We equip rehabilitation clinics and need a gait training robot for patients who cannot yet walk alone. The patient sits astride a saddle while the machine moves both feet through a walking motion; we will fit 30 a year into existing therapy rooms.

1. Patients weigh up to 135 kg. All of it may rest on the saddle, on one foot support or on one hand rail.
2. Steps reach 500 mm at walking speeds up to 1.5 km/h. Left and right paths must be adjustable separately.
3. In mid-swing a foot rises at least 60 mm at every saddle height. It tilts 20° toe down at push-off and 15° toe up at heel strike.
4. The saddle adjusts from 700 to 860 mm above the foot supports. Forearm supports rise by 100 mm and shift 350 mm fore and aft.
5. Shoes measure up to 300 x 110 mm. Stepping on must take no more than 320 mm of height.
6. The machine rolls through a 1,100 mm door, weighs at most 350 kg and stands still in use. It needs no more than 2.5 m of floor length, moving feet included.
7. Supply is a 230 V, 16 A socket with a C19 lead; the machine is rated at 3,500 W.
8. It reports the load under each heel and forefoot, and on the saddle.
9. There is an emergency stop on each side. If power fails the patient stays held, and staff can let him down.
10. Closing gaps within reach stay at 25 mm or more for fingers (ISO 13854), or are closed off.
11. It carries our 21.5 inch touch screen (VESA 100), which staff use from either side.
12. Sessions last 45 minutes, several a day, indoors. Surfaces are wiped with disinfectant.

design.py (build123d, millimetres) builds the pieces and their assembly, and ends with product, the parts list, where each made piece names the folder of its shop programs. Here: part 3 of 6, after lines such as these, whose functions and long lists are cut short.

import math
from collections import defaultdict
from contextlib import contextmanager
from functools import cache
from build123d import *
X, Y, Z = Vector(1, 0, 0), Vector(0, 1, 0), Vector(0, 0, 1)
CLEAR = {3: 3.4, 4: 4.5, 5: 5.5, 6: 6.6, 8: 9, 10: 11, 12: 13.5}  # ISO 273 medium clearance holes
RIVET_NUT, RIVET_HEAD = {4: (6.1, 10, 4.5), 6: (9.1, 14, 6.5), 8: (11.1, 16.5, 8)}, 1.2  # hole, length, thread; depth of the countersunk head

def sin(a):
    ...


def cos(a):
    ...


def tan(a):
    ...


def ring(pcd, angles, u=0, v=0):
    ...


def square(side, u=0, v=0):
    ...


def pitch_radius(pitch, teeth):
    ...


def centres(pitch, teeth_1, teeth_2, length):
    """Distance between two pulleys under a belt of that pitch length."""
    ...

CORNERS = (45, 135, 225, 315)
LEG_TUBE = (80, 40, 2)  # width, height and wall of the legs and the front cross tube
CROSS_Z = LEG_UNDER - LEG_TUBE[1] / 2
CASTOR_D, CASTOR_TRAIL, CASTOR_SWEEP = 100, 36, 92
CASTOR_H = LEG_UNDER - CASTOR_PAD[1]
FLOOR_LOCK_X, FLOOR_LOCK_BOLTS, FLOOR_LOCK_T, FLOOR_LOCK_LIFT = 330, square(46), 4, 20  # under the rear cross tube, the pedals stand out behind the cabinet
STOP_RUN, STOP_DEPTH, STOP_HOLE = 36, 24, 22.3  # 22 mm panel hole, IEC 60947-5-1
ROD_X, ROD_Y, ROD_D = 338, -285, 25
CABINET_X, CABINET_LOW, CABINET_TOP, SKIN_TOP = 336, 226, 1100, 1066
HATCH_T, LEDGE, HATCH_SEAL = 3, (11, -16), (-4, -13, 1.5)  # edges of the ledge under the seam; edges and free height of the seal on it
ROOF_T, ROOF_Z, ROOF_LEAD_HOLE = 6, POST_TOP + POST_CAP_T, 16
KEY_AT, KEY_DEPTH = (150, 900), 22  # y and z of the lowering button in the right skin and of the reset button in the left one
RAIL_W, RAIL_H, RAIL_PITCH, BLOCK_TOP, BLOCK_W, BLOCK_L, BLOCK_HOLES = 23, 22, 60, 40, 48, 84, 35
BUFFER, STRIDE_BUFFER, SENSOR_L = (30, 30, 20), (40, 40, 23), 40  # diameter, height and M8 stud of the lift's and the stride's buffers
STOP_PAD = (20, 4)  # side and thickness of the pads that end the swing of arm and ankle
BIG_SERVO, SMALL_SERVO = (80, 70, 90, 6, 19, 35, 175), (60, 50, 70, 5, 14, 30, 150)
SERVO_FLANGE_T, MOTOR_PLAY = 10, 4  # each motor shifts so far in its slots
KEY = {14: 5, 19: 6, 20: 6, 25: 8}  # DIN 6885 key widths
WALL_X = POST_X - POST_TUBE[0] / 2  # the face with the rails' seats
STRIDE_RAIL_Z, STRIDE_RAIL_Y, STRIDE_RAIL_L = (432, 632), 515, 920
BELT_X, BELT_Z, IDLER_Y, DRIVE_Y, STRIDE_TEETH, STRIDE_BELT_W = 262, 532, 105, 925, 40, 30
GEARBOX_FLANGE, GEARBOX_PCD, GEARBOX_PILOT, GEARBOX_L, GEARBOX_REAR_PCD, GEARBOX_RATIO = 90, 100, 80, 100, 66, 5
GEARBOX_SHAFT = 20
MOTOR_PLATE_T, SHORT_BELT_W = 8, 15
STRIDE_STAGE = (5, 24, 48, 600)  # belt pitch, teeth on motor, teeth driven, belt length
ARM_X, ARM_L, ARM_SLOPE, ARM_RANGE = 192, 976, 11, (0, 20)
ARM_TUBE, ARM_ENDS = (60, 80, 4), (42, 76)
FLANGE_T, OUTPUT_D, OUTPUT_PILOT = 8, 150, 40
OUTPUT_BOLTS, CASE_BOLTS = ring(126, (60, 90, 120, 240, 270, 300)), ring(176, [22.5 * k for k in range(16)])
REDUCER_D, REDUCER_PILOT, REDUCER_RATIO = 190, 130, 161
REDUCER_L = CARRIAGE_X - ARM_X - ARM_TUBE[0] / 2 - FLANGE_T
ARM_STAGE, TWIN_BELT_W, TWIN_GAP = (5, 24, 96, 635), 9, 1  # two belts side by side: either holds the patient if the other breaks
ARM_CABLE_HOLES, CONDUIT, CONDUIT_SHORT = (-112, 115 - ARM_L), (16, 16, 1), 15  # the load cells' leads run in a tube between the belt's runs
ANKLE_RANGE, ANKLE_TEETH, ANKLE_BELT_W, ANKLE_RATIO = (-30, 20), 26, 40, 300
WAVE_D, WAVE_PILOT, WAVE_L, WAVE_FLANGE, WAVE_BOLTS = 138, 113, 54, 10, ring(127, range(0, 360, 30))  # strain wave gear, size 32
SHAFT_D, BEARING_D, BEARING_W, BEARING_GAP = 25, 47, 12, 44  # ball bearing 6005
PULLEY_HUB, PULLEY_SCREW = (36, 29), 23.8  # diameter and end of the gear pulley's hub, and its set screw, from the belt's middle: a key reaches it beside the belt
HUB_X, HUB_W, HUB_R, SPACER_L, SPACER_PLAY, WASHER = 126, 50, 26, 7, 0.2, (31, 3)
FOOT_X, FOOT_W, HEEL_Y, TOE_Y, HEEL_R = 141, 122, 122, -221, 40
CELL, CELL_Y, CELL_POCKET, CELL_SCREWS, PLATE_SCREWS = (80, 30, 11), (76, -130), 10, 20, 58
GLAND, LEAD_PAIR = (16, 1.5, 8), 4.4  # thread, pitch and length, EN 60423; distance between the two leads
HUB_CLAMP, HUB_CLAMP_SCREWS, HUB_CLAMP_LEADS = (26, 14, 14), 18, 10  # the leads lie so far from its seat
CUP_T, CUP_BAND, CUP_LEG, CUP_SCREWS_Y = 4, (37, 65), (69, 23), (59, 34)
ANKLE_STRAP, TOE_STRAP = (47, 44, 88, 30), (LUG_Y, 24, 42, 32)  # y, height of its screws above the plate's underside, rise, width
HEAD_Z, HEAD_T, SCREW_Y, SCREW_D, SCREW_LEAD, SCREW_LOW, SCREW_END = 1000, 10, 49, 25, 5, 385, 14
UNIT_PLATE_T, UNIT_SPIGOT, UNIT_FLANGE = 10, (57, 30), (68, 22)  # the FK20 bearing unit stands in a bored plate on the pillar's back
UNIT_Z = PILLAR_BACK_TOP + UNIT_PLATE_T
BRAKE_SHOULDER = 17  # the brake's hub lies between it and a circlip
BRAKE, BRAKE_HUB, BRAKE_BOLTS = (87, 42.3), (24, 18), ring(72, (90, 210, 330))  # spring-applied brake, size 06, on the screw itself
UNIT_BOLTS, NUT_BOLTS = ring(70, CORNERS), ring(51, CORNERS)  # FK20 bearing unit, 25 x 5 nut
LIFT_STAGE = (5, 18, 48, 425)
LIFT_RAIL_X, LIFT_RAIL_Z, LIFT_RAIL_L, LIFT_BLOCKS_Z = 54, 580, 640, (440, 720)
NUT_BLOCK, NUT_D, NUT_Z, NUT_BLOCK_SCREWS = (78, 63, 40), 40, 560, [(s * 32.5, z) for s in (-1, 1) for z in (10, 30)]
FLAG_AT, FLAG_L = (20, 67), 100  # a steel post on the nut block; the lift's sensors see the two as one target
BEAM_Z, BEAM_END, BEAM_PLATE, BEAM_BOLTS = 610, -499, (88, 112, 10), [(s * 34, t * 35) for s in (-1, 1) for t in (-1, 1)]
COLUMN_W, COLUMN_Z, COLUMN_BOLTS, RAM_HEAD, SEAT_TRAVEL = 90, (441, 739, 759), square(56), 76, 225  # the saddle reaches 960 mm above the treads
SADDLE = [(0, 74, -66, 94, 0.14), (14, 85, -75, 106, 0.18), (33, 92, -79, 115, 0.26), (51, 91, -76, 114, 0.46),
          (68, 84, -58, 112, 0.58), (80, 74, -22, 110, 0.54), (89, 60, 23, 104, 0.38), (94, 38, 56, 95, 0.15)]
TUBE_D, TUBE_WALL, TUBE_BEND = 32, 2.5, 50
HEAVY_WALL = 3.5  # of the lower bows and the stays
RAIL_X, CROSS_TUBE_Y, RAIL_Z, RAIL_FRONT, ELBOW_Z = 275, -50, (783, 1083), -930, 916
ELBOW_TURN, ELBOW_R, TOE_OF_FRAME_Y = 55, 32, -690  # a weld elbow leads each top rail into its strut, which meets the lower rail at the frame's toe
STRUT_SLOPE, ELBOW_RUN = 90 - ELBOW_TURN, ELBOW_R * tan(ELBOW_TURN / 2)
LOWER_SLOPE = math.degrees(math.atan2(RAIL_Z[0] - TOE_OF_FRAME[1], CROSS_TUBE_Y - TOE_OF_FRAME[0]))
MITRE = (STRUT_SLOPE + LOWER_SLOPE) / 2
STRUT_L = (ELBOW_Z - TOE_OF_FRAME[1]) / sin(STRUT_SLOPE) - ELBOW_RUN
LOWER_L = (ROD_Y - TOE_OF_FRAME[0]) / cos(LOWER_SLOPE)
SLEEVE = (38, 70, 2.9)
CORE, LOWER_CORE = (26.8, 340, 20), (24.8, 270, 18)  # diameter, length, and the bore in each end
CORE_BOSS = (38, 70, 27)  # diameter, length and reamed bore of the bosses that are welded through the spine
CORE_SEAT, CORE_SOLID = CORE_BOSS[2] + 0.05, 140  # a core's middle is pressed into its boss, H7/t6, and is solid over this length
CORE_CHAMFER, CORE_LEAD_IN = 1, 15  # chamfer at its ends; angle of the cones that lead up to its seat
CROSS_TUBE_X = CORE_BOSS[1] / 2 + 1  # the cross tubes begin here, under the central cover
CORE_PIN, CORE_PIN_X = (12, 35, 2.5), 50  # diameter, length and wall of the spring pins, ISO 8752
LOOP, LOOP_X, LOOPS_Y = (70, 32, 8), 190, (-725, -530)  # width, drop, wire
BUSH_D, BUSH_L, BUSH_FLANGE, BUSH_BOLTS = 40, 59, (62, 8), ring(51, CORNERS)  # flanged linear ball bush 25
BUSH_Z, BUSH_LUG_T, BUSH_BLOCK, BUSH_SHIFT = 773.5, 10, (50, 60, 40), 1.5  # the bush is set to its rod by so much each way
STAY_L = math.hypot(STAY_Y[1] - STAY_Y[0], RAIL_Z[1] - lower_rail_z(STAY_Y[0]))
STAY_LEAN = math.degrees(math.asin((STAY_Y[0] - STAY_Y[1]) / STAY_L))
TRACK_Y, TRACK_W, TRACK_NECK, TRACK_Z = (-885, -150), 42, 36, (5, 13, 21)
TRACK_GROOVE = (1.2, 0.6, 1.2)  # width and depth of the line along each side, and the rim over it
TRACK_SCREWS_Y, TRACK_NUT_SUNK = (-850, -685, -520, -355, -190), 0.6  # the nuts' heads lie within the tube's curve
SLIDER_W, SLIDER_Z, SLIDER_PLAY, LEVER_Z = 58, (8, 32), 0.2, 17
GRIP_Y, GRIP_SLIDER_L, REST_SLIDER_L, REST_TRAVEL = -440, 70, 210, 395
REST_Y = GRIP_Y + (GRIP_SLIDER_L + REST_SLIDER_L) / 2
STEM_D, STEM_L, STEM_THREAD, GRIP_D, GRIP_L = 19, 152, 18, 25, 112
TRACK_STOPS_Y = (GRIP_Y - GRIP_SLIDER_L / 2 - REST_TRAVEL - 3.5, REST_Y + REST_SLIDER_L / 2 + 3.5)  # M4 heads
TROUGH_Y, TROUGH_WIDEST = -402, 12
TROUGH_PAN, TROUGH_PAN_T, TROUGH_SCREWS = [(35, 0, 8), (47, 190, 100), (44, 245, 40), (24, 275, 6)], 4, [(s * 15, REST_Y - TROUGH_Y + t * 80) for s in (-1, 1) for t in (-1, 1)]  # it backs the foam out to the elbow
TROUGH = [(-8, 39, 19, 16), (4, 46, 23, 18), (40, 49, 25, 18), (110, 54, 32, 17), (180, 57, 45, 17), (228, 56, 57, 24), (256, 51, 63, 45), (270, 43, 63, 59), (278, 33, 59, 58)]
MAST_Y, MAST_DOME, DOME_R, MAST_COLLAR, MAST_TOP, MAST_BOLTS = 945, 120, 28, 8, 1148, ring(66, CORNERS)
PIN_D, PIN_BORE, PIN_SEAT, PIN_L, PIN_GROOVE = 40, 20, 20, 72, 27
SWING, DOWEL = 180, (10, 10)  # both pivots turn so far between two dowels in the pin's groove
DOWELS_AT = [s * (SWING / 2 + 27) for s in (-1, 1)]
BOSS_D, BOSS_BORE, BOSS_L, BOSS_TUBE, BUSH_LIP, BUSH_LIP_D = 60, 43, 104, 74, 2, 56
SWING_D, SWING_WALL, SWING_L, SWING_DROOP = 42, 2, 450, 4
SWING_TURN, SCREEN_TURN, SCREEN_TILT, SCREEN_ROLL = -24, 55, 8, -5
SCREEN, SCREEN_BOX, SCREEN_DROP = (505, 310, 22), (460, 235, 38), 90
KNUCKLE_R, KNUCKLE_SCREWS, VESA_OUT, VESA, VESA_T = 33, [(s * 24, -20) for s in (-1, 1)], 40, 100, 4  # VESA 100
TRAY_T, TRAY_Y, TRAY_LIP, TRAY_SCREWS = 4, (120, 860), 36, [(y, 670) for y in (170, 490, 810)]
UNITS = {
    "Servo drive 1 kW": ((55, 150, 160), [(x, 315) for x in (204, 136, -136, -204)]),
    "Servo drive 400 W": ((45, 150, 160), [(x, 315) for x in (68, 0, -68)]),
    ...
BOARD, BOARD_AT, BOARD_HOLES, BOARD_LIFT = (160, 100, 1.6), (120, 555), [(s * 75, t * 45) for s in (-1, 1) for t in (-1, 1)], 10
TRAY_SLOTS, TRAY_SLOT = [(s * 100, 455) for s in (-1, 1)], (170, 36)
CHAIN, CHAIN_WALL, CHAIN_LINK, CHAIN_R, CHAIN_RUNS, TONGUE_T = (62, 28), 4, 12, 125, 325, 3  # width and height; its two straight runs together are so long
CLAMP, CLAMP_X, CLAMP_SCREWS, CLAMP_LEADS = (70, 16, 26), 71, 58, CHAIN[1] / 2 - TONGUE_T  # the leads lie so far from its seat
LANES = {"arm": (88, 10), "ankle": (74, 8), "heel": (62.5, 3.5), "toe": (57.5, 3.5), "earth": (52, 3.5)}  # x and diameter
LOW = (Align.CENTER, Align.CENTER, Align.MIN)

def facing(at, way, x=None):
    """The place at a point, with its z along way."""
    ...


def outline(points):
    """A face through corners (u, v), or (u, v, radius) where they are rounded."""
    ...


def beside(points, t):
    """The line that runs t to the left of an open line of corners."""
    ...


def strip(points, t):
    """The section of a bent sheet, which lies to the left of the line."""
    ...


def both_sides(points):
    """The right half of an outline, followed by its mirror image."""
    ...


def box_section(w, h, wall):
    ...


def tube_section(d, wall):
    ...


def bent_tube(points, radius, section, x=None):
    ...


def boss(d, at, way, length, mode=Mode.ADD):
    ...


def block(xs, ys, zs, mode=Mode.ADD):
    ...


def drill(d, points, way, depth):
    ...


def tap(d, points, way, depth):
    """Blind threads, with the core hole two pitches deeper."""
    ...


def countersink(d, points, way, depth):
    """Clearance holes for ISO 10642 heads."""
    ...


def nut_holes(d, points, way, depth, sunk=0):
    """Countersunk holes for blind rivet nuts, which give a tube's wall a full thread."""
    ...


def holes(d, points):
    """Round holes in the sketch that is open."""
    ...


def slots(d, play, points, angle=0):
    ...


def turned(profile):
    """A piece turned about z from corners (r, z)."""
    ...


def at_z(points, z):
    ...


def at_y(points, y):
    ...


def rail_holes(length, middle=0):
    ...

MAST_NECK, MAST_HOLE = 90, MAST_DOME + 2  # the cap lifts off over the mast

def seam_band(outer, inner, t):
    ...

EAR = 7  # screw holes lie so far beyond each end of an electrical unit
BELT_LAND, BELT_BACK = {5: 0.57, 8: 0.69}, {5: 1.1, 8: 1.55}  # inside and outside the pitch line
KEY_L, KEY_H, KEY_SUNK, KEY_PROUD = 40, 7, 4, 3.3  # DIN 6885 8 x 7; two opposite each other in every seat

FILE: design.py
def saddle_section(z, half, nose, tail, narrowing):
    full = lambda v: math.copysign(abs(v) ** 0.72, v)
    points = [(half * full(cos(a)) * (1 - narrowing * ((1 - full(sin(a))) / 2) ** 1.5), (nose + tail) / 2 + (tail - nose) / 2 * full(sin(a)), z) for a in range(90, 450, 18)]
    return Face(Wire([Edge.make_spline(points, periodic=True, parameters=list(range(len(points) + 1)))]))


def make_saddle():
    with BuildPart() as saddle:
        loft([saddle_section(*row) for row in SADDLE])
    return saddle.part


# ---------------------------------------------------------------- hand rails
TOP_RAIL = [(CROSS_TUBE_X, CROSS_TUBE_Y, 0), (RAIL_X, CROSS_TUBE_Y, 0), (RAIL_X, RAIL_FRONT, 0), (RAIL_X, RAIL_FRONT, ELBOW_Z + ELBOW_RUN - RAIL_Z[1])]
LOWER_BOW = [(CROSS_TUBE_X, 0, 0), (RAIL_X, 0, 0), (RAIL_X, (ROD_Y - CROSS_TUBE_Y) / cos(LOWER_SLOPE), 0)]
BELT_LOOP = [(s * LOOP[0] / 2, 0, z) for s, z in ((-1, 0), (-1, -LOOP[1]), (1, -LOOP[1]), (1, 0))]
LOOP_BEND = 12


def make_right_top_rail():
    with BuildPart() as rail:
        add(bent_tube(TOP_RAIL, TUBE_BEND, tube_section(TUBE_D, TUBE_WALL)))
        nut_holes(4, [(RAIL_X, y, TUBE_D / 2) for y in TRACK_SCREWS_Y], -Z, 2 * TUBE_WALL, TRACK_NUT_SUNK)
        drill(CORE_PIN[0], [(CORE_PIN_X, CROSS_TUBE_Y, TUBE_D / 2)], -Z, TUBE_D)
    return rail.part


def make_left_top_rail():
    with BuildPart() as rail:
        add(mirror(make_right_top_rail(), Plane.YZ, mode=Mode.PRIVATE))
    return rail.part


def make_lower_bow():
    with BuildPart() as bow:
        add(bent_tube(LOWER_BOW, TUBE_BEND, tube_section(TUBE_D, HEAVY_WALL)))
        drill(CORE_PIN[0], [(CORE_PIN_X, 0, TUBE_D / 2)], -Z, TUBE_D)
    return bow.part


def rail_core(d, length, bore):
    """An axle along z, with its seat in the middle."""
    r, end, mouth = d / 2, length / 2, CORE_BOSS[1] / 2
    half = [(CORE_SEAT / 2, mouth - (CORE_SEAT / 2 - r) / tan(CORE_LEAD_IN)), (r, mouth), (r, end - CORE_CHAMFER), (r - CORE_CHAMFER, end), (0, end)]
    with BuildPart() as core:
        add(turned(half + [(u, -v) for u, v in half[::-1]]))
        for s in (-1, 1):
            drill(bore, [(0, 0, s * end)], -s * Z, end - CORE_SOLID / 2)
            drill(CORE_PIN[0], [(r, 0, s * CORE_PIN_X)], -X, d)
    return core.part


def make_rail_core():
    return rail_core(*CORE)


def make_lower_core():
    return rail_core(*LOWER_CORE)


def mitred_tube(length):
    """Square at z = length, mitred at z = 0, shorter on the +y side."""
    with BuildPart() as tube:
        extrude(Plane.XY.offset(length) * tube_section(TUBE_D, TUBE_WALL), -length - TUBE_D)
        split(bisect_by=Plane((0, 0, 0), z_dir=(0, -sin(MITRE), cos(MITRE))))
    return tube.part


def make_lower_rail():
    return mitred_tube(LOWER_L)


def make_rail_elbow():  # its upper end lies on z = 0
    with BuildPart() as elbow:
        with BuildSketch():
            add(tube_section(TUBE_D, TUBE_WALL))
        revolve(axis=Axis((0, ELBOW_R, 0), X), revolution_arc=ELBOW_TURN)
    return elbow.part


def make_rail_strut():
    return mitred_tube(STRUT_L)


STAY_COPES = ((0, STAY_LEAN - LOWER_SLOPE), (STAY_L, STAY_LEAN))  # place and slant of the rail at each end
STAY_SHORT, STAY_NOTCH = 6, TUBE_D + 0.1


def make_rail_stay():
    with BuildPart() as stay:
        extrude(Plane.XY.offset(STAY_SHORT) * tube_section(TUBE_D, HEAVY_WALL), STAY_L - 2 * STAY_SHORT)
        for z, slant in STAY_COPES:
            way = Vector(0, cos(slant), -sin(slant))
            drill(STAY_NOTCH, [Vector(0, 0, z) - way * TUBE_D], way, 2 * TUBE_D)
    return stay.part


def make_rail_sleeve():
    with BuildPart() as sleeve:
        extrude(tube_section(SLEEVE[0], SLEEVE[2]), SLEEVE[1] / 2, both=True)
    return sleeve.part


def make_belt_loop():
    return bent_tube(BELT_LOOP, LOOP_BEND, Face(Wire.make_circle(LOOP[2] / 2)))


def make_bush_lug():
    out, half = BUSH_BLOCK[0] / 2, BUSH_BLOCK[1] / 2 + 1
    with BuildPart() as lug:
        with BuildSketch():
            add(outline([(RAIL_X + SLEEVE[0] / 2 - ROD_X, -half), (out, -half, 5), (out, half, 5), (RAIL_X + SLEEVE[0] / 2 - ROD_X, half)]))
            holes(BUSH_D + 2 * BUSH_SHIFT, [(0, 0)])
            for a, (x, y) in zip(CORNERS, BUSH_BOLTS):
                slots(5 + 2 * BUSH_SHIFT, math.hypot(x, y), [(x / 2, y / 2)], a)
        extrude(amount=BUSH_LUG_T / 2, both=True)
    return lug.part


def make_bush_block():
    with BuildPart() as housing:
        with BuildSketch():
            RectangleRounded(*BUSH_BLOCK[:2], 5)
            holes(BUSH_D, [(0, 0)])
        extrude(amount=-BUSH_BLOCK[2])
        tap(5, at_z(BUSH_BOLTS, 0), -Z, 14)
    return housing.part


def track_section():
    (low, step, top), (w, deep, rim) = TRACK_Z, TRACK_GROOVE
    side, lip = TRACK_W / 2, top - rim
    with BuildSketch() as section:
        add(outline(both_sides([(TRACK_NECK / 2, low, 0.5), (TRACK_NECK / 2, step, 0.5), (side, step, 0.5), (side, lip - w), (side - deep, lip - w), (side - deep, lip), (side, lip), (side, top, 0.5)])))
        Circle(TUBE_D / 2, mode=Mode.SUBTRACT)
    return section.sketch


def make_track():
    with BuildPart() as track:
        extrude(Plane.XZ.offset(-TRACK_Y[1]) * track_section(), TRACK_Y[1] - TRACK_Y[0])
        countersink(4, [(0, y, TRACK_Z[2]) for y in TRACK_SCREWS_Y], -Z, 8)
        for s in (-1, 1):
            tap(4, [(s * TRACK_W / 2, y, LEVER_Z) for y in TRACK_STOPS_Y], -s * X, 8)
    return track.part


def slider_section():
    (low, top), lip, roof = SLIDER_Z, TRACK_Z[1] - SLIDER_PLAY, TRACK_Z[2]
    neck, wide = TRACK_NECK / 2 + 2 * SLIDER_PLAY, TRACK_W / 2 + SLIDER_PLAY
    return outline(both_sides([(wide, roof), (wide, lip), (neck, lip, 0.5), (neck, low, 0.5), (SLIDER_W / 2, low, 2), (SLIDER_W / 2, top, 2)]))


def slider(length):
    with BuildPart() as body:
        with BuildSketch(Plane.XZ):
            add(slider_section())
        extrude(amount=length / 2, both=True)
        drill(5, [(-SLIDER_W / 2, 0, LEVER_Z)], X, (SLIDER_W - TRACK_W) / 2)
    return body.part


def make_grip_slider():
    with BuildPart() as body:
        add(slider(GRIP_SLIDER_L))
        countersink(8, [(0, 0, TRACK_Z[2])], Z, SLIDER_Z[1])
    return body.part


def make_rest_slider():
    with BuildPart() as body:
        add(slider(REST_SLIDER_L))
        tap(4, [(x, TROUGH_Y + y - REST_Y, SLIDER_Z[1]) for x, y in TROUGH_SCREWS], -Z, 7)
    return body.part


def make_trough_pan():
    with BuildPart() as pan:
        with BuildSketch():
            add(outline(both_sides(TROUGH_PAN)))
        extrude(amount=TROUGH_PAN_T)
        countersink(4, at_z(TROUGH_SCREWS, TROUGH_PAN_T), -Z, TROUGH_PAN_T)
    return pan.part


def make_grip_stem():
    with BuildPart() as stem:
        Cylinder(STEM_D / 2, STEM_L, align=LOW)
        chamfer(stem.edges().filter_by(GeomType.CIRCLE), 0.5)
        tap(8, [(0, 0, 0)], Z, STEM_THREAD)
    return stem.part


def trough_section(y, half, rim, hollow):
    side = [(half - 9, 0), (half - 2, 4), (half, TROUGH_WIDEST), (half - 1, rim - 5), (half - 6, rim), (half - 13, rim - 0.25 * (rim - hollow)), (0.42 * half, hollow + 0.2 * (rim - hollow))]
    points = [(x, y, z) for x, z in side + [(0, hollow)] + [(-x, z) for x, z in side[::-1]]]
    return Face(Wire([Edge.make_spline(points, parameters=list(range(len(points)))), Edge.make_line(points[-1], points[0])]))


def make_forearm_trough():
    with BuildPart() as trough:
        loft([trough_section(*row) for row in TROUGH])
    return trough.part


# ---------------------------------------------------------------- monitor arm
MAST_NECK_L, MAST_H = CABINET_TOP + 0.5 - ROOF_Z - ROOF_T, MAST_TOP - ROOF_Z - ROOF_T


def make_mast_foot():
    neck, top, r = MAST_NECK_L, MAST_H, MAST_DOME / 2
    with BuildPart() as foot:
        add(turned([(PIN_BORE / 2, 0), (MAST_NECK / 2 - 0.5, 0), (MAST_NECK / 2, 0.5), (MAST_NECK / 2, neck), (r, neck), (r, top - MAST_COLLAR, DOME_R), (BOSS_D / 2, top - MAST_COLLAR), (BOSS_D / 2, top),
                    (PIN_D / 2 + 0.5, top), (PIN_D / 2, top - 0.5), (PIN_D / 2, top - PIN_SEAT), (PIN_BORE / 2, top - PIN_SEAT)]))
        tap(6, at_z(MAST_BOLTS, 0), Z, 18)
    return foot.part


GROOVE_D, GROOVE_Z, PIVOT_BUSH_END = PIN_D - 5, (PIN_GROOVE - 4.2, PIN_GROOVE + 4.2), PIN_L - PIN_SEAT - 2


def make_pivot_pin():  # pressed in below z = 0
    r, seat, top = PIN_D / 2 - 0.03, PIN_D / 2 + 0.04, PIN_L - PIN_SEAT
    with BuildPart() as pin:
        add(turned([(PIN_BORE / 2, -PIN_SEAT), (seat - 0.5, -PIN_SEAT), (seat, 1 - PIN_SEAT), (seat, 0), (r, 0), (r, GROOVE_Z[0]), (GROOVE_D / 2, GROOVE_Z[0]), (GROOVE_D / 2, GROOVE_Z[1]), (r, GROOVE_Z[1]),
                    (r, top - 1), (r - 1, top), (PIN_BORE / 2, top)]))
        for a in DOWELS_AT:
            drill(DOWEL[0], [(0, 0, PIN_GROOVE)], (cos(a), sin(a), 0), r)
    return pin.part


def make_pivot_bush():
    r = BOSS_BORE / 2 + 0.03
    with BuildPart() as bush:
        add(turned([(PIN_D / 2 + 0.04, 0), (BUSH_LIP_D / 2, 0), (BUSH_LIP_D / 2, BUSH_LIP), (r, BUSH_LIP), (r, PIVOT_BUSH_END - 1), (r - 0.5, PIVOT_BUSH_END), (PIN_D / 2 + 0.04, PIVOT_BUSH_END)]))
        drill(CLEAR[8], [(0, 0, PIN_GROOVE)], Y, BOSS_D / 2)
    return bush.part


SWING_WAY = Vector(cos(SWING_DROOP), 0, -sin(SWING_DROOP))
SWING_TUBE_L = SWING_L - 2 * 18


def make_pivot_boss():
    r, bore = BOSS_D / 2, BOSS_BORE / 2
    with BuildPart() as sleeve:
        add(turned([(bore + 0.5, 0), (r - 0.5, 0), (r, 0.5), (r, BOSS_L - 0.5), (r - 0.5, BOSS_L), (bore, BOSS_L), (bore, 0.5)]))
        drill(SWING_D + 0.2, [(0, 0, BOSS_TUBE)], SWING_WAY, BOSS_D)
        drill(8, [(0, 0, PIN_GROOVE - BUSH_LIP)], Y, r)
    return sleeve.part


def make_swing_tube():
    with BuildPart() as tube:
        extrude(Plane.YZ * tube_section(SWING_D, SWING_WALL), SWING_TUBE_L / 2, both=True)
    return tube.part


def make_knuckle():
    with BuildPart() as knuckle:
        with BuildSketch():
            add(outline(both_sides([(KNUCKLE_R, -KNUCKLE_R, 3), (KNUCKLE_R, KNUCKLE_R, KNUCKLE_R)])))
            holes(PIN_D, [(0, 0)])
            holes(6, KNUCKLE_SCREWS)
        extrude(amount=PIN_SEAT)
    return knuckle.part


VESA_HALF = VESA / 2 + 16
VESA_RUN = SCREEN_DROP + VESA_HALF
VESA_LINE = [(-VESA_OUT - VESA_RUN * sin(SCREEN_TILT), PIN_SEAT - VESA_RUN * cos(SCREEN_TILT)), (-VESA_OUT, PIN_SEAT, VESA_T), (-PIN_BORE / 2, PIN_SEAT)]
VESA_SEAT = Pos(0, -VESA_OUT, PIN_SEAT) * Rot(-SCREEN_TILT, 0, 0) * Pos(0, -VESA_T, -SCREEN_DROP)  # the middle of the computer's back


def make_vesa_plate():
    with BuildPart() as plate:
        with BuildSketch(Plane.YZ):
            add(strip(VESA_LINE, VESA_T))
        extrude(amount=VESA_HALF, both=True)
        drill(CLEAR[6], at_z(KNUCKLE_SCREWS, PIN_SEAT), Z, VESA_T)
        with BuildSketch(Plane(VESA_SEAT * Rot(90, 0, 0))):  # the screen is levelled in these slots
            for a, at in zip(CORNERS, ring(VESA * math.sqrt(2), CORNERS)):
                with Locations(at):
                    SlotCenterToCenter(14, 5, rotation=a + 90)
        extrude(amount=-VESA_T, mode=Mode.SUBTRACT)
    return plate.part


# ---------------------------------------------------------------- standard parts and bought units
def hex_socket(across, top, depth):
    with BuildSketch(Plane.XY.offset(top)) as socket:
        RegularPolygon(across / 2, 6, major_radius=False)
    return Solid.extrude(socket.sketch.face(), (0, 0, -depth))


def make_cap_screw(d, length):  # ISO 4762
    head, key = {3: (5.5, 2.5), 4: (7, 3), 5: (8.5, 4), 6: (10, 5), 8: (13, 6), 10: (16, 8), 12: (18, 10)}[d]
    with BuildPart() as screw:
        add(turned([(0, -length), (d / 2, -length), (d / 2, 0), (head / 2, 0), (head / 2, 0.9 * d), (head / 2 - 0.1 * d, d), (0, d)]))
        add(hex_socket(key, d, 0.55 * d), mode=Mode.SUBTRACT)
    return screw.part


def make_button_screw(d, length):  # ISO 7380
    head, key = {3: (5.7, 2), 4: (7.6, 2.5), 5: (9.5, 3), 6: (10.5, 4)}[d]
    with BuildPart() as screw:
        add(turned([(0, -length), (d / 2, -length), (d / 2, 0), (head / 2, 0), (head / 2, 0.1 * d), (0.4 * head, 0.36 * d), (0.24 * head, 0.55 * d), (0, 0.55 * d)]))
        add(hex_socket(key, 0.55 * d, 0.35 * d), mode=Mode.SUBTRACT)
    return screw.part


def make_countersunk_screw(d, length):  # ISO 10642
    with BuildPart() as screw:
        add(turned([(0, -length), (d / 2, -length), (d / 2, -0.62 * d), (1.12 * d, 0), (0, 0)]))
        add(hex_socket(0.625 * d, 0, 0.4 * d), mode=Mode.SUBTRACT)
    return screw.part


def make_set_screw(d, length):  # ISO 4026
    with BuildPart() as screw:
        add(turned([(0, -length), (0.33 * d, -length), (d / 2, 0.17 * d - length), (d / 2, 0), (0, 0)]))
        add(hex_socket(d / 2, 0, d / 2), mode=Mode.SUBTRACT)
    return screw.part


def make_washer(d):  # ISO 7089
    outer, t = {6: (12, 1.6), 8: (16, 1.6), 10: (20, 2)}[d]
    return turned([(0.53 * d, 0), (outer / 2, 0), (outer / 2, t), (0.53 * d, t)])


def hexagon_nut(d, across, high, insert=0):
    with BuildPart() as nut:
        with BuildSketch():
            RegularPolygon(across / 2, 6, major_radius=False)
        extrude(amount=high)
        boss(0.94 * across, (0, 0, 0), Z, high + insert)
        drill(d, [(0, 0, 0)], Z, high + insert)
    return nut.part


def make_nut(d):  # ISO 4032
    return hexagon_nut(d, *{3: (5.5, 2.4), 4: (7, 3.2)}[d])


def make_lock_nut(d):  # ISO 7040
    return hexagon_nut(d, *{5: (8, 4.7, 1.5), 6: (10, 5.2, 1.8)}[d])


def make_sensor_nut():  # ISO 4035
    return hexagon_nut(12, 18, 6)


def make_rivet_nut(d):  # as it goes in: the fold behind the wall is left off
    hole, length, thread = RIVET_NUT[d]
    r, neck = hole / 2, 0.53 * d
    return turned([(neck, 0), (r + RIVET_HEAD, 0), (r, -RIVET_HEAD), (r, -length), (d / 2, -length), (d / 2, thread - length), (neck, thread - length)])


def standoff(d, across, length, stud):
    with BuildPart() as spacer:
        with BuildSketch():
            RegularPolygon(across / 2, 6, major_radius=False)
        extrude(amount=length)
        boss(d, (0, 0, 0), -Z, stud)
        drill(d, [(0, 0, length)], -Z, stud + 1)
    return spacer.part


def make_board_spacer():
    return standoff(3, 5.5, BOARD_LIFT, 6)


def make_sensor_flag():
    return standoff(6, 10, FLAG_L, 10)


def make_key():
    with BuildPart() as key:
        with BuildSketch(Plane.YZ):
            SlotOverall(KEY_L, KEY[SHAFT_D], rotation=90)
        extrude(amount=KEY_H)
    return key.part


def make_bearing_inner_ring():
    return turned([(SHAFT_D / 2, 0), (16, 0), (16, BEARING_W), (SHAFT_D / 2, BEARING_W)])


def make_bearing_outer_ring():
    return turned([(16.1, 0.3), (20.5, 0.3), (20.5, 0), (BEARING_D / 2, 0), (BEARING_D / 2, BEARING_W), (20.5, BEARING_W), (20.5, BEARING_W - 0.3), (16.1, BEARING_W - 0.3)])


def make_buffer(d, high, stud):
    return turned([(0, -stud), (4, -stud), (4, 0), (d / 2, 0), (d / 2, high, 1.5), (0, high)])


def make_stop_pad():
    with BuildPart() as pad:
        Box(STOP_PAD[0], STOP_PAD[0], STOP_PAD[1], align=LOW)
    return pad.part


def make_hatch_seal():  # at its free height: the hatch squeezes it by a third
    return seam_band(*HATCH_SEAL)


def make_contact_edge(size):
    with BuildPart() as edge:
        Box(*size, align=LOW)
        fillet(edge.edges().group_by(Axis.Z)[-1], 3)
    return edge.part


def make_limit_sensor():  # its face lies on z = 0
    return turned([(0, 0), (6, 0), (6, -34), (3.5, -34), (3.5, -SENSOR_L), (0, -SENSOR_L)])


def make_tube_plug(w, h, wall):
    with BuildPart() as plug:
        with BuildSketch():
            RectangleRounded(w, h, 1.5 * wall)
        extrude(amount=4)
        chamfer(plug.edges().group_by(Axis.Z)[-1], 1.5)
        extrude(box_section(w - 2 * wall + 0.08, h - 2 * wall + 0.08, 1.5), -14)  # over its ribs
    return plug.part


def make_grommet(hole, wall):  # z = 0 on the wall's outer face
    r = hole / 2
    return turned([(r - 2, 2), (r + 2, 2), (r + 2, 0), (r, 0), (r, -wall), (r + 0.8, -wall), (r, -wall - 2), (r - 2, -wall - 2)])


def make_arm_gland():  # z = 0 on the wall's outer face
    d, _, length = GLAND
    with BuildPart() as gland:
        add(turned([(0, 15), (5.5, 15), (5.5, -length), (d / 2, -length), (d / 2, 7), (9.25, 7), (9.25, 23, 4), (0, 23)]))
        for z, high in ((0, 4), (7, 9)):  # the hexagons of body and cap nut
            with BuildSketch(Plane.XY.offset(z)):
                RegularPolygon(9.5, 6, major_radius=False)
                Circle(d / 2, mode=Mode.SUBTRACT)
            extrude(amount=high)
        drill(LANES["heel"][1] + 0.1, [(s * LEAD_PAIR / 2, 0, 23) for s in (-1, 1)], -Z, 8)
    return gland.part


def make_conduit_bush():  # z = 0 on the conduit's end
    w, h, wall = CONDUIT
    with BuildPart() as bush:
        extrude(box_section(w, h, wall + 1.5), 1.5)
        extrude(box_section(w - 2 * wall + 0.08, h - 2 * wall + 0.08, 1), -8)  # over its ribs
    return bush.part


def make_edge_trim():  # lines a slot in the tray
    with BuildPart() as trim:
        for grow, low, high in ((6, 0, 1), (0, -TRAY_T, 0), (1, -TRAY_T - 1, -TRAY_T)):
            with BuildSketch(Plane.XY.offset(low)):
                SlotOverall(*(size + grow for size in TRAY_SLOT))
                SlotOverall(*(size - 2.4 for size in TRAY_SLOT), mode=Mode.SUBTRACT)
            extrude(amount=high - low)
    return trim.part


def make_cable_clamp():
    with BuildPart() as clamp:
        Box(*CLAMP, align=LOW)
        drill(CLEAR[4], [(s * CLAMP_SCREWS / 2, 0, 0) for s in (-1, 1)], Z, CLAMP[2])
        for x, d in LANES.values():
            drill(d + 0.1, [(x - CLAMP_X, -CLAMP[1] / 2, CLAMP_LEADS)], Y, CLAMP[1])
    return clamp.part


def make_hub_clamp():
    w, d, h = HUB_CLAMP
    with BuildPart() as clamp:
        with BuildSketch():
            RectangleRounded(w, d, 4)
            holes(CLEAR[4], [(s * HUB_CLAMP_SCREWS / 2, 0) for s in (-1, 1)])
        extrude(amount=h)
        drill(LANES["heel"][1] + 0.1, [(s * LEAD_PAIR / 2, -d / 2, HUB_CLAMP_LEADS) for s in (-1, 1)], Y, d)
    return clamp.part


def make_chain_end():  # the bracket and first link of a cable chain; its tongue lies under the clamp
    with BuildPart() as end:
        with BuildSketch(Plane.XZ.offset(-CLAMP[1] / 2)):
            with Locations((0, CHAIN[1] / 2)):
                Rectangle(*CHAIN)
                Rectangle(*(size - 2 * CHAIN_WALL for size in CHAIN), mode=Mode.SUBTRACT)
        extrude(amount=-CHAIN_LINK)
        Box(*CLAMP[:2], TONGUE_T, align=LOW)
        drill(CLEAR[4], [(s * CLAMP_SCREWS / 2, 0, 0) for s in (-1, 1)], Z, TONGUE_T)
    return end.part


def make_spring_pin():  # ISO 8752, as fitted; its slot looks along -y
    d, length, wall = CORE_PIN
    with BuildPart() as pin:
        Cylinder(d / 2, length)
        chamfer(pin.edges().filter_by(GeomType.CIRCLE), 2.2, wall / 2)
        Cylinder(d / 2 - wall, length, mode=Mode.SUBTRACT)
        block((-0.7, 0.7), (-d, 0), (-length, length), Mode.SUBTRACT)
    return pin.part


def make_dowel():  # ISO 2338
    r, length = DOWEL[0] / 2, DOWEL[1]
    return turned([(0, 0), (r - 1, 0), (r, 1), (r, length - 1), (r - 1, length), (0, length)])


def make_round_plug():
    r = BOSS_BORE / 2 + 0.04  # over its ribs
    return turned([(0, 0), (r - 2, 0), (r - 2, -6), (r, -6), (r, 0), (BOSS_D / 2, 0), (BOSS_D / 2, 3, 2), (0, 3)])


def make_castor_stem():
    return turned([(0, -14), (6, -14), (6, -6), (27, -6), (27, 0), (6, 0), (6, 20), (0, 20)])


AXLE = (CASTOR_TRAIL, CASTOR_D / 2 - CASTOR_H)


def make_castor_fork():
    with BuildPart() as fork:
        with BuildSketch(Plane.XZ):
            add(outline([(-24, -6.2), (-24, -22, 8), (AXLE[0] - 8, AXLE[1] - 14, 9), (AXLE[0] + 16, AXLE[1] - 8, 9), (AXLE[0] + 4, -6.2, 10)]))
        extrude(amount=20, both=True)
        block((-40, 80), (-17.5, 17.5), (-14, -CASTOR_H), Mode.SUBTRACT)
        drill(12.1, [(0, 0, 0)], -Z, 15)
        boss(10, (AXLE[0], -23, AXLE[1]), Y, 46)
        block((30, 80), (-14, 14), (-11, -15))  # brake pedal
    return fork.part


def make_castor_tyre():
    r = CASTOR_D / 2
    return turned([(r - 10, -15), (r, -15, 9), (r, 15, 9), (r - 10, 15)])


def make_castor_wheel():
    r = CASTOR_D / 2 - 10
    return turned([(5.05, -17.3), (12, -17.3), (r, -14), (r, 14), (12, 17.3), (5.05, 17.3)])


FLOOR_LOCK_H = CROSS_Z - LEG_TUBE[1] / 2


def make_floor_lock():  # its plate seats on z = 0; the toggle inside is left off
    with BuildPart() as lock:
        with BuildSketch():
            RectangleRounded(66, 66, 8)
            holes(CLEAR[8], FLOOR_LOCK_BOLTS)
        extrude(amount=-FLOOR_LOCK_T)
        boss(36, (0, 0, 0), -Z, 60)
        block((-12, 12), (0, 85), (-52, -40))
        block((-30, 30), (80, 120), (-44, -40))  # pedal
        drill(24.1, [(0, 0, -60)], Z, 50)
    return lock.part


def make_floor_lock_foot():
    return turned([(0, -FLOOR_LOCK_H), (25, -FLOOR_LOCK_H), (25, 12 - FLOOR_LOCK_H, 3), (12, 12 - FLOOR_LOCK_H), (12, -32), (0, -32)])


def rail_section(play=0):
    w, n, h = RAIL_W / 2 + play, 8.3 + play, RAIL_H
    return outline(both_sides([(w, -play), (w, 0.45 * h), (n, 0.58 * h), (n, 0.68 * h), (w, 0.8 * h), (w, h + play)]))


def profile_rail(length):
    with BuildPart() as rail:
        with BuildSketch(Plane.YZ):
            add(rail_section())
        extrude(amount=length / 2, both=True)
        with Locations(*[(x, 0, RAIL_H) for x in rail_holes(length)]):
            CounterBoreHole(3.5, 5.5, 9)
    return rail.part


def make_stride_rail():
    return profile_rail(STRIDE_RAIL_L)


def make_lift_rail():
    return profile_rail(LIFT_RAIL_L)

def make_rail_block():
    with BuildPart() as slide:
        block((-29, 29), (-BLOCK_W / 2, BLOCK_W / 2), (5.5, BLOCK_TOP))
        block((-BLOCK_L / 2, BLOCK_L / 2), (0.5 - BLOCK_W / 2, BLOCK_W / 2 - 0.5), (5.5, BLOCK_TOP - 1.5))  # end caps with wipers
        with BuildSketch(Plane.YZ):
            add(rail_section(0.05))
        extrude(amount=BLOCK_L, both=True, mode=Mode.SUBTRACT)
        drill(6, at_z(square(BLOCK_HOLES), BLOCK_TOP), -Z, 9)
    return slide.part


def shaft_key(d, low, high):
    block((0, d / 2 + 0.4 * KEY[d]), (-KEY[d] / 2, KEY[d] / 2), (low, high))


def servo_plug(servo):
    return servo[0] / 2 + 12, 0, 45 - servo[6]


def servo_case(servo):
    """Flange on z = 0, the plug toward +x; the brake and the absolute encoder lie at the rear."""
    flange, pilot, pcd, bolt, shaft, _, length = servo
    with BuildPart() as case:
        with BuildSketch():
            RectangleRounded(flange, flange, 6)
            holes(CLEAR[bolt], ring(pcd, CORNERS))
        extrude(amount=-SERVO_FLANGE_T)
        with BuildSketch():  # the body is cut back behind the holes
            add(outline(both_sides([(0.16 * flange, -flange / 2), (flange / 2, -0.16 * flange), (flange / 2, 0.16 * flange), (0.16 * flange, flange / 2)])))
        extrude(amount=28 - length)
        boss(flange - 6, (0, 0, 28 - length), -Z, 28)
        boss(pilot, (0, 0, 0), Z, 3)
        boss(20, (0, 0, servo_plug(servo)[2]), X, servo_plug(servo)[0])
        drill(shaft + 0.1, [(0, 0, 3)], -Z, 63)
    return case.part


def servo_shaft(servo):
    d, length = servo[4:6]
    with BuildPart() as shaft:
        boss(d, (0, 0, -60), Z, 60 + length)
        shaft_key(d, length - 22, length - 2)
    return shaft.part


def make_big_servo():
    return servo_case(BIG_SERVO)


def make_big_servo_shaft():
    return servo_shaft(BIG_SERVO)


def make_small_servo():
    return servo_case(SMALL_SERVO)


def make_small_servo_shaft():
    return servo_shaft(SMALL_SERVO)


def make_stride_gearbox():
    """A size 80 planetary gearbox, with its square flange on z = 0."""
    with BuildPart() as case:
        with BuildSketch():
            RectangleRounded(GEARBOX_FLANGE, GEARBOX_FLANGE, 6)
            holes(CLEAR[6], ring(GEARBOX_PCD, CORNERS))
        extrude(amount=-10)
        boss(80, (0, 0, 0), -Z, GEARBOX_L)
        boss(GEARBOX_PILOT - 0.04, (0, 0, 0), Z, 5)
        drill(GEARBOX_SHAFT + 0.1, [(0, 0, 5)], -Z, GEARBOX_L + 5)
        drill(6, at_z(ring(GEARBOX_REAR_PCD, CORNERS), -GEARBOX_L), Z, 12)
    return case.part


def make_gearbox_output():
    with BuildPart() as shaft:
        boss(GEARBOX_SHAFT, (0, 0, -50), Z, 93)
        shaft_key(GEARBOX_SHAFT, 12, 40)
    return shaft.part


def make_gearbox_input():
    with BuildPart() as shaft:
        boss(GEARBOX_SHAFT, (0, 0, -50), -Z, GEARBOX_L - 50)
        boss(19, (0, 0, -GEARBOX_L), -Z, BIG_SERVO[5])
        shaft_key(19, -GEARBOX_L - 33, -GEARBOX_L - 13)
    return shaft.part


ANGLE_Z = -WAVE_L - 30
ANKLE_MOTOR = Pos(28, 0, ANGLE_Z) * Rot(0, -90, 0)


def make_ankle_gearbox():  # its flange seats on z = 0
    r = WAVE_PILOT / 2 - 0.02
    with BuildPart() as case:
        add(turned([(SHAFT_D / 2 + 0.05, 6), (r - 0.5, 6), (r, 5.5), (r, 0), (WAVE_D / 2, 0), (WAVE_D / 2, -WAVE_FLANGE), (r - 1, -WAVE_FLANGE), (r - 1, -WAVE_L), (SHAFT_D / 2 + 0.05, -WAVE_L)]))
        drill(5, at_z(WAVE_BOLTS, 0), -Z, WAVE_FLANGE)
    return case.part


def make_ankle_motor():  # stands along +x on its angle head
    with BuildPart() as motor:
        with Locations((0, 0, ANGLE_Z)):
            Box(56, 56, 60)
        add(ANKLE_MOTOR * servo_case(SMALL_SERVO).split(Plane.XY, Keep.BOTTOM))
    return motor.part


def make_ankle_gear_output():
    with BuildPart() as shaft:
        boss(SHAFT_D, (0, 0, 1 - WAVE_L), Z, WAVE_L + 58)
        boss(WASHER[0], (0, 0, FLANGE_T + ARM_TUBE[0] / 2 - PULLEY_HUB[1]), -Z, 2.5)  # the pulley's shoulder
        block((KEY_SUNK - KEY_H - SHAFT_D / 2, SHAFT_D / 2 + KEY_H - KEY_SUNK), (-KEY[SHAFT_D] / 2, KEY[SHAFT_D] / 2), (18, 58))
    return shaft.part


def make_reducer_case():  # its flange seats on z = 0, the output looks along -z
    with BuildPart() as case:
        add(turned([(9.55, 13), (REDUCER_PILOT / 2 - 0.5, 13), (REDUCER_PILOT / 2 - 0.02, 12), (REDUCER_PILOT / 2 - 0.02, 0), (REDUCER_D / 2, 0), (REDUCER_D / 2, -20), (82, -20), (82, 6 - REDUCER_L),
                    (OUTPUT_D / 2 + 0.05, 6 - REDUCER_L), (OUTPUT_D / 2 + 0.05, -14), (9.55, -14)]))
        drill(8, at_z(CASE_BOLTS, 0), -Z, 20)
    return case.part


def make_reducer_output():
    with BuildPart() as output:
        boss(OUTPUT_D, (0, 0, -14), -Z, REDUCER_L - 14)
        boss(OUTPUT_PILOT - 0.04, (0, 0, -REDUCER_L), -Z, 5)
        drill(12, at_z(OUTPUT_BOLTS, -REDUCER_L), Z, 20)
    return output.part


def make_reducer_input():
    with BuildPart() as shaft:
        boss(19, (0, 0, -14), Z, 14 + BIG_SERVO[5])
        shaft_key(19, 15, 33)
    return shaft.part


def pulley(pitch, teeth, belt, bore, flanged=True, keyed=True, screw=5):
    """A toothed pulley about the belt's middle; keyway toward +x, set screw toward +y."""
    r, face = pitch_radius(pitch, teeth) - BELT_LAND[pitch], belt + 1
    with BuildPart() as wheel:
        with BuildSketch():
            Circle(r)
            with PolarLocations(r - 0.1 * pitch, teeth):
                Circle(0.32 * pitch, mode=Mode.SUBTRACT)
        extrude(amount=face / 2, both=True)
        if flanged:
            for s in (-1, 1):
                boss(2 * r + 5, (0, 0, s * face / 2), s * Z, 1)
        drill(bore, [(0, 0, -face)], Z, 2 * face)
        if keyed:
            block((0, bore / 2 + 0.47 * KEY[bore]), (-KEY[bore] / 2, KEY[bore] / 2), (-face, face), Mode.SUBTRACT)
            drill(screw, [(0, 0, 0)], Y, r + 1)
    return wheel.part


def make_motor_pulley():
    return pulley(5, STRIDE_STAGE[1], SHORT_BELT_W, 19)


def make_gearbox_pulley():
    return pulley(5, STRIDE_STAGE[2], SHORT_BELT_W, 19)


def make_arm_motor_pulley():
    return pulley(5, ARM_STAGE[1], 2 * TWIN_BELT_W + TWIN_GAP, 19)


def make_reducer_pulley():  # the motor's pulley guides the belts
    return pulley(5, ARM_STAGE[2], 2 * TWIN_BELT_W + TWIN_GAP + 2, 19, flanged=False)


def make_lift_motor_pulley():
    return pulley(5, LIFT_STAGE[1], SHORT_BELT_W, 14, screw=4)


def make_lift_screw_pulley():
    return pulley(5, LIFT_STAGE[2], SHORT_BELT_W, SCREW_END)


def make_stride_pulley():
    return pulley(8, STRIDE_TEETH, STRIDE_BELT_W, GEARBOX_SHAFT)


def make_idler_wheel():
    return pulley(8, STRIDE_TEETH, STRIDE_BELT_W, 25.1, keyed=False)


def make_idler_hub():
    seat = WALL_X - BELT_X
    return turned([(5, seat), (18, seat), (18, -16.6), (12.5, -16.6), (12.5, 16.6), (18, 16.6), (18, 18), (0, 18), (0, seat + 24), (5, seat + 24)])


def ankle_pulley(hub, low, high):
    """Flanged, on a hub of that diameter with two keyways."""
    with BuildPart() as wheel:
        add(pulley(8, ANKLE_TEETH, ANKLE_BELT_W, SHAFT_D, keyed=False))
        extrude(Plane.XY.offset(low) * tube_section(hub, (hub - SHAFT_D) / 2), high - low)
        block((-SHAFT_D / 2 - KEY_PROUD, SHAFT_D / 2 + KEY_PROUD), (-KEY[SHAFT_D] / 2, KEY[SHAFT_D] / 2), (low - 1, BEARING_GAP), Mode.SUBTRACT)
    return wheel.part


def make_ankle_pulley():  # the bearings' inner rings clamp it by its collars
    return ankle_pulley(WASHER[0] + 3, -BEARING_GAP / 2, BEARING_GAP / 2)


def make_ankle_gear_pulley():
    with BuildPart() as wheel:
        add(ankle_pulley(PULLEY_HUB[0], -PULLEY_HUB[1], 0))
        drill(4, [(0, 0, -PULLEY_SCREW)], Y, PULLEY_HUB[0])
    return wheel.part


def belt(pitch, teeth_1, teeth_2, apart, width):
    """Round a pulley at the origin and one on +x; the teeth are left off."""
    def loop(out):
        r1, r2 = pitch_radius(pitch, teeth_1) + out, pitch_radius(pitch, teeth_2) + out
        a = math.degrees(math.asin((r1 - r2) / apart))
        p, q = Vector(r1 * sin(a), r1 * cos(a)), Vector(apart + r2 * sin(a), r2 * cos(a))
        p2, q2 = Vector(p.X, -p.Y), Vector(q.X, -q.Y)
        return Face(Wire([Edge.make_line(q, p), Edge.make_three_point_arc(p, (-r1, 0), p2), Edge.make_line(p2, q2), Edge.make_three_point_arc(q2, (apart + r2, 0), q)]))

    with BuildPart() as band:
        with BuildSketch():
            add(loop(BELT_BACK[pitch]))
            add(loop(-BELT_LAND[pitch]), mode=Mode.SUBTRACT)
        extrude(amount=width / 2, both=True)
    return band.part


def short_belt(stage, width=SHORT_BELT_W):
    return belt(*stage[:3], centres(*stage), width)


def make_stride_motor_belt():
    return short_belt(STRIDE_STAGE)


def make_arm_belt():
    return short_belt(ARM_STAGE, TWIN_BELT_W)


def make_lift_belt():
    return short_belt(LIFT_STAGE)


def make_stride_belt():
    return belt(8, STRIDE_TEETH, STRIDE_TEETH, DRIVE_Y - IDLER_Y, STRIDE_BELT_W)


def make_ankle_belt():
    return belt(8, ANKLE_TEETH, ANKLE_TEETH, ARM_L, ANKLE_BELT_W)


LIFT_BELT_Z, SHOULDER_Z, LOCK_NUT_Z = HEAD_Z + 23, UNIT_Z - UNIT_SPIGOT[1], UNIT_Z + UNIT_FLANGE[1]


def make_ball_screw():  # z = 0 at the shoulder; it hangs from its bearings
    low, neck, brake, top = (z - SHOULDER_Z for z in (SCREW_LOW, LOCK_NUT_Z + 10, HEAD_Z, LIFT_BELT_Z + 9))
    r, seat, groove = SCREW_END / 2, brake - BRAKE_HUB[1], brake + EXTERNAL_CIRCLIP_T + 0.1
    with BuildPart() as screw:
        add(turned([(0, low), (SCREW_D / 2 - 1, low), (SCREW_D / 2, low + 1), (SCREW_D / 2, 0), (10, 0), (10, neck), (BRAKE_SHOULDER / 2, neck), (BRAKE_SHOULDER / 2, seat), (r, seat),
                    (r, brake), (EXTERNAL_CIRCLIP_GROOVE / 2, brake), (EXTERNAL_CIRCLIP_GROOVE / 2, groove), (r, groove), (r, top), (0, top)]))
        for end in (brake, top):
            shaft_key(SCREW_END, end - 17, end - 1)
    return screw.part


def make_ball_nut():  # its flange seats on z = 0
    with BuildPart() as nut:
        with BuildSketch():
            Circle(31)
            Rectangle(62, 48, mode=Mode.INTERSECT)
            holes(CLEAR[6], NUT_BOLTS)
        extrude(amount=-10)
        boss(NUT_D - 0.03, (0, 0, 0), Z, 41)
        boss(NUT_D - 2, (0, 0, 41), Z, 20)  # the safety nut
        drill(SCREW_D + 0.1, [(0, 0, -10)], Z, 71)
    return nut.part


def make_screw_bearing_unit():  # its flange stands on z = 0
    with BuildPart() as unit:
        with BuildSketch():
            RectangleRounded(UNIT_FLANGE[0], UNIT_FLANGE[0], 8)
            holes(CLEAR[6], UNIT_BOLTS)
        extrude(amount=UNIT_FLANGE[1])
        boss(UNIT_SPIGOT[0] - 0.02, (0, 0, 0), -Z, UNIT_SPIGOT[1])
        drill(34.1, [(0, 0, UNIT_FLANGE[1])], -Z, 60)
    return unit.part


def make_screw_bearing_rings():
    return turned([(10, UNIT_FLANGE[1]), (17, UNIT_FLANGE[1]), (17, -UNIT_SPIGOT[1]), (10, -UNIT_SPIGOT[1])])


def make_screw_brake():  # its flange seats on z = 0, the coil hangs below; disc and armature are left inside
    with BuildPart() as brake:
        with BuildSketch():
            Circle(BRAKE[0] / 2)
            holes(BRAKE_HUB[0] + 1, [(0, 0)])
            holes(4.3, BRAKE_BOLTS)
        extrude(amount=-BRAKE[1])
    return brake.part


def make_screw_brake_hub():
    with BuildPart() as hub:
        extrude(tube_section(BRAKE_HUB[0], (BRAKE_HUB[0] - SCREW_END) / 2), -BRAKE_HUB[1])
        block((0, SCREW_END / 2 + 2.3), (-KEY[SCREW_END] / 2, KEY[SCREW_END] / 2), (-BRAKE_HUB[1], 0), Mode.SUBTRACT)
    return hub.part


EXTERNAL_CIRCLIP_T = 1  # ring thickness
EXTERNAL_CIRCLIP_LUG = 3.5  # height of the lugs, across the ring
EXTERNAL_CIRCLIP_B = 2.1  # ring's width opposite the gap
EXTERNAL_CIRCLIP_HOLE = 1.7  # plier holes
EXTERNAL_CIRCLIP_WIDE = 3.4  # width of a lug, along the ring
EXTERNAL_CIRCLIP_GROOVE = 13.4  # groove diameter
EXTERNAL_CIRCLIP_GAP = 3.3  # gap between the lugs, fitted


def make_external_circlip_ring():
    inner = EXTERNAL_CIRCLIP_GROOVE / 2  # it sits on the groove's floor
    across = EXTERNAL_CIRCLIP_GAP / 2 + EXTERNAL_CIRCLIP_WIDE / 2  # from the middle to a plier hole
    with BuildPart() as ring:
        with BuildSketch() as flat:
            with Locations((0, 0.2 * EXTERNAL_CIRCLIP_B)):
                Circle(inner + 0.8 * EXTERNAL_CIRCLIP_B)  # off centre: the ring thins towards its lugs
            with Locations((-across, -0.6 * inner), (across, -0.6 * inner)):
                Rectangle(EXTERNAL_CIRCLIP_WIDE, inner + EXTERNAL_CIRCLIP_LUG, align=(Align.CENTER, Align.MAX))
            Circle(inner + EXTERNAL_CIRCLIP_LUG, mode=Mode.INTERSECT)
            Circle(inner, mode=Mode.SUBTRACT)
            Rectangle(EXTERNAL_CIRCLIP_GAP, inner + 2 * EXTERNAL_CIRCLIP_LUG, align=(Align.CENTER, Align.MAX), mode=Mode.SUBTRACT)
            fillet(flat.vertices(), 0.15 * EXTERNAL_CIRCLIP_B)
            down = math.sqrt((inner + EXTERNAL_CIRCLIP_LUG - EXTERNAL_CIRCLIP_HOLE) ** 2 - across**2)
            with Locations((-across, -down), (across, -down)):
                Circle(EXTERNAL_CIRCLIP_HOLE / 2, mode=Mode.SUBTRACT)  # for the pliers
        extrude(amount=EXTERNAL_CIRCLIP_T)
    return ring.part


def make_screw_lock_nut():
    return turned([(10, 0), (15, 0), (16, 1), (16, 8), (15, 9), (10, 9)])


def make_ball_bush():
    with BuildPart() as bush:
        boss(BUSH_FLANGE[0], (0, 0, 0), Z, BUSH_FLANGE[1])
        chamfer(bush.edges().group_by(Axis.Z)[-1], 1)
        Box(BUSH_BLOCK[0], BUSH_FLANGE[0], BUSH_FLANGE[1], align=LOW, mode=Mode.INTERSECT)
        boss(BUSH_D - 0.02, (0, 0, 0), -Z, BUSH_L - BUSH_FLANGE[1] - 1)
        drill(ROD_D + 0.02, [(0, 0, BUSH_FLANGE[1])], -Z, BUSH_L)
        drill(CLEAR[5], at_z(BUSH_BOLTS, 0), Z, BUSH_FLANGE[1])
        drill(9, at_z(BUSH_BOLTS, 3), Z, BUSH_FLANGE[1])
    return bush.part


def make_seat_column():  # the product's z; its middle stage is left off
    with BuildPart() as column:
        with BuildSketch(Plane.XY.offset(COLUMN_Z[0])):
            RectangleRounded(COLUMN_W, COLUMN_W, 4)
        extrude(amount=COLUMN_Z[1] - COLUMN_Z[0])
        with BuildSketch(Plane.XY.offset(COLUMN_Z[0] + 8)):
            RectangleRounded(56.1, 56.1, 6)
        extrude(amount=COLUMN_Z[1], mode=Mode.SUBTRACT)
        drill(8, [(x, COLUMN_W / 2, BEAM_Z + z) for x, z in BEAM_BOLTS], -Y, 18)
    return column.part


def make_seat_ram():
    with BuildPart() as ram:
        with BuildSketch(Plane.XY.offset(COLUMN_Z[0] + 8)):
            RectangleRounded(56, 56, 6)
        extrude(amount=COLUMN_Z[1] - COLUMN_Z[0] - 6)
        with BuildSketch(Plane.XY.offset(COLUMN_Z[1] + 2)):
            RectangleRounded(RAM_HEAD, RAM_HEAD, 6)
        extrude(amount=COLUMN_Z[2] - COLUMN_Z[1] - 2)
        drill(6, at_z(COLUMN_BOLTS, COLUMN_Z[2]), -Z, 14)
    return ram.part


def make_load_cell():
    with BuildPart() as cell:
        Box(*CELL, align=LOW)
        for s in (-1, 1):  # the measuring ends stand clear of the seat, the middle of the plate
            block((s * 18, s * CELL[0]), (-CELL[1], CELL[1]), (0, 0.8), Mode.SUBTRACT)
        block((-19, 19), (-CELL[1], CELL[1]), (CELL[2] - 0.5, CELL[2]), Mode.SUBTRACT)
        drill(CLEAR[5], [(s * CELL_SCREWS / 2, 0, 0) for s in (-1, 1)], Z, CELL[2])
        drill(9.5, [(s * CELL_SCREWS / 2, 0, 5) for s in (-1, 1)], Z, CELL[2])
        drill(8, [(s * PLATE_SCREWS / 2, 0, CELL[2]) for s in (-1, 1)], -Z, CELL[2])
    return cell.part


STRAP_T, STRAP_X = 2, FOOT_W / 2 + CUP_T


def strap_line(rise):
    """Inside of a strap's arch, from one screw at z = 0 to the other."""
    r = min(rise - 8, 56)
    return [(-STRAP_X, -9), (-STRAP_X, 0.6 * rise, 0.6 * r), (-0.4 * STRAP_X, rise, r), (0.4 * STRAP_X, rise, r), (STRAP_X, 0.6 * rise, 0.6 * r), (STRAP_X, -9)]


def ratchet_strap(rise, width):
    line = strap_line(rise)
    with BuildPart() as strap:
        with BuildSketch(Plane.XZ):
            add(strip(line, STRAP_T))
        extrude(amount=10, both=True)
        with BuildSketch(Plane.XZ):  # the padded middle
            add(strip(beside(line, -5), 5 + STRAP_T))
            with Locations((0, rise)):
                Rectangle(2 * STRAP_X - 22, rise, mode=Mode.INTERSECT)
        extrude(amount=width / 2, both=True)
        drill(CLEAR[4], [(-FOOT_W, 0, 0)], X, 2 * FOOT_W)
    return strap.part


def buckle_seat(rise, on_top):
    a, b = (Vector(p[0], 0, p[1]) for p in beside(strap_line(rise), STRAP_T)[3:5])
    return Pos(a.X - 6, 0, a.Z) if on_top else facing((a + b) / 2, (b - a).cross(Y), b - a)


def make_ankle_strap():
    return ratchet_strap(*ANKLE_STRAP[2:])


def make_toe_strap():
    return ratchet_strap(*TOE_STRAP[2:])


def make_strap_buckle():
    with BuildPart() as buckle:
        with BuildSketch():
            RectangleRounded(34, 30, 12)
        extrude(amount=5)
        with BuildSketch(Plane.XZ):  # release lever
            add(outline([(-14, 5), (12, 5), (12, 13, 4), (-14, 15, 2)]))
        extrude(amount=7, both=True)
    return buckle.part


def make_buckle_lever():
    """The bright ratchet lever round the buckle."""
    with BuildPart() as lever:
        with BuildSketch(Plane.XY.offset(5)):
            RectangleRounded(42, 36, 17)
            RectangleRounded(35, 27, 12, mode=Mode.SUBTRACT)
        extrude(amount=5)
    return lever.part


def make_hand_grip():
    r, end = GRIP_D / 2, GRIP_D / 2 + 1.8
    with BuildPart() as grip:
        add(turned([(STEM_D / 2, 0), (end, 0, 0.8), (end, 8, 0.8), (r, 8), (r, GRIP_L - 8), (end, GRIP_L - 8, 0.8), (end, GRIP_L, 1.5), (0, GRIP_L), (0, GRIP_L - 3), (STEM_D / 2, GRIP_L - 3)]))
        for z in (4, GRIP_L - 4):  # the collars' clamp screws
            boss(5, (-9, -r - 0.5, z), X, 18)
            drill(2.5, [(9, -r - 0.5, z)], -X, 2)
    return grip.part


def make_clamp_lever():  # z = 0 at the stud's tip, the handle toward +x
    with BuildPart() as lever:
        add(turned([(0, 0), (2.5, 0), (2.5, 10), (4.5, 10), (4.5, 13), (6, 13), (6, 25, 2.5), (0, 25)]))
        boss(6, (0, 0, 20), (cos(15), 0, sin(15)), 32)
        with Locations((32 * cos(15), 0, 20 + 32 * sin(15))):
            Sphere(4.2)
    return lever.part


def make_stop_body():  # its collar seats on z = 0
    return turned([(0, -STOP_DEPTH), (10.5, -STOP_DEPTH), (10.5, -13), (11, -13), (11, 0), (14.75, 0), (14.75, 11), (7.05, 11), (7.05, 0), (0, 0)])


def make_stop_head():
    return turned([(0, 5), (7, 5), (7, 19), (20, 19, 1), (20, 29, 5), (0, 33)])


def make_push_button():  # its collar seats on z = 0
    return turned([(0, -KEY_DEPTH), (10.5, -KEY_DEPTH), (10.5, -13), (11, -13), (11, 0), (14.75, 0), (14.75, 7, 1), (9.05, 7), (9.05, -4), (0, -4)])


def make_push_button_cap():
    return turned([(0, -1), (9, -1), (9, 6, 1), (0, 6)])


def make_stop_nut():
    return turned([(11, 0), (14.5, 0), (14.5, -6), (11, -6)])


def make_monitor():  # the back of the computer lies on y = 0, the screen looks along -y
    w, h, t = SCREEN
    with BuildPart() as monitor:
        with BuildSketch(Plane.XZ.offset(SCREEN_BOX[2])):
            RectangleRounded(w, h, 4)
        extrude(amount=t)
        block((14 - w / 2, w / 2 - 14), (1.5 - SCREEN_BOX[2] - t, -100), (18 - h / 2, h / 2 - 14), Mode.SUBTRACT)
        drill(4, at_y(square(VESA), -SCREEN_BOX[2]), -Y, 10)
    return monitor.part


def make_monitor_glass():
    w, h, t = SCREEN
    with BuildPart() as glass:
        block((15.2 - w / 2, w / 2 - 15.2), (1.5 - SCREEN_BOX[2] - t, 0.3 - SCREEN_BOX[2] - t), (19.2 - h / 2, h / 2 - 15.2))
    return glass.part


def make_computer():
    with BuildPart() as back:
        with BuildSketch(Plane.XZ):
            RectangleRounded(*SCREEN_BOX[:2], 6)
        extrude(amount=SCREEN_BOX[2])
        drill(CLEAR[4], at_y(square(VESA), 0), -Y, SCREEN_BOX[2])
    return back.part


def electrical_unit(name):
    w, d, h = UNITS[name][0]
    with BuildPart() as unit:
        with BuildSketch():
            RectangleRounded(w, d + 4 * EAR, 3)
            holes(CLEAR[4], [(0, s * (d / 2 + EAR)) for s in (-1, 1)])
        extrude(amount=2)
        Box(w, d, h, align=LOW)
        if name.startswith("Servo"):  # sockets for the motor, and for supply and bus; cooling fins
            block((-10, 10), (d / 2, d / 2 + 8), (h - 50, h - 20))
            block((-16, 16), (-30, 30), (h, h + 8))
            for k in range(4):
                block((-w / 2, 12 - w / 2), (-d / 2, d / 2), (20 + 34 * k, 40 + 34 * k), Mode.SUBTRACT)
    return unit.part
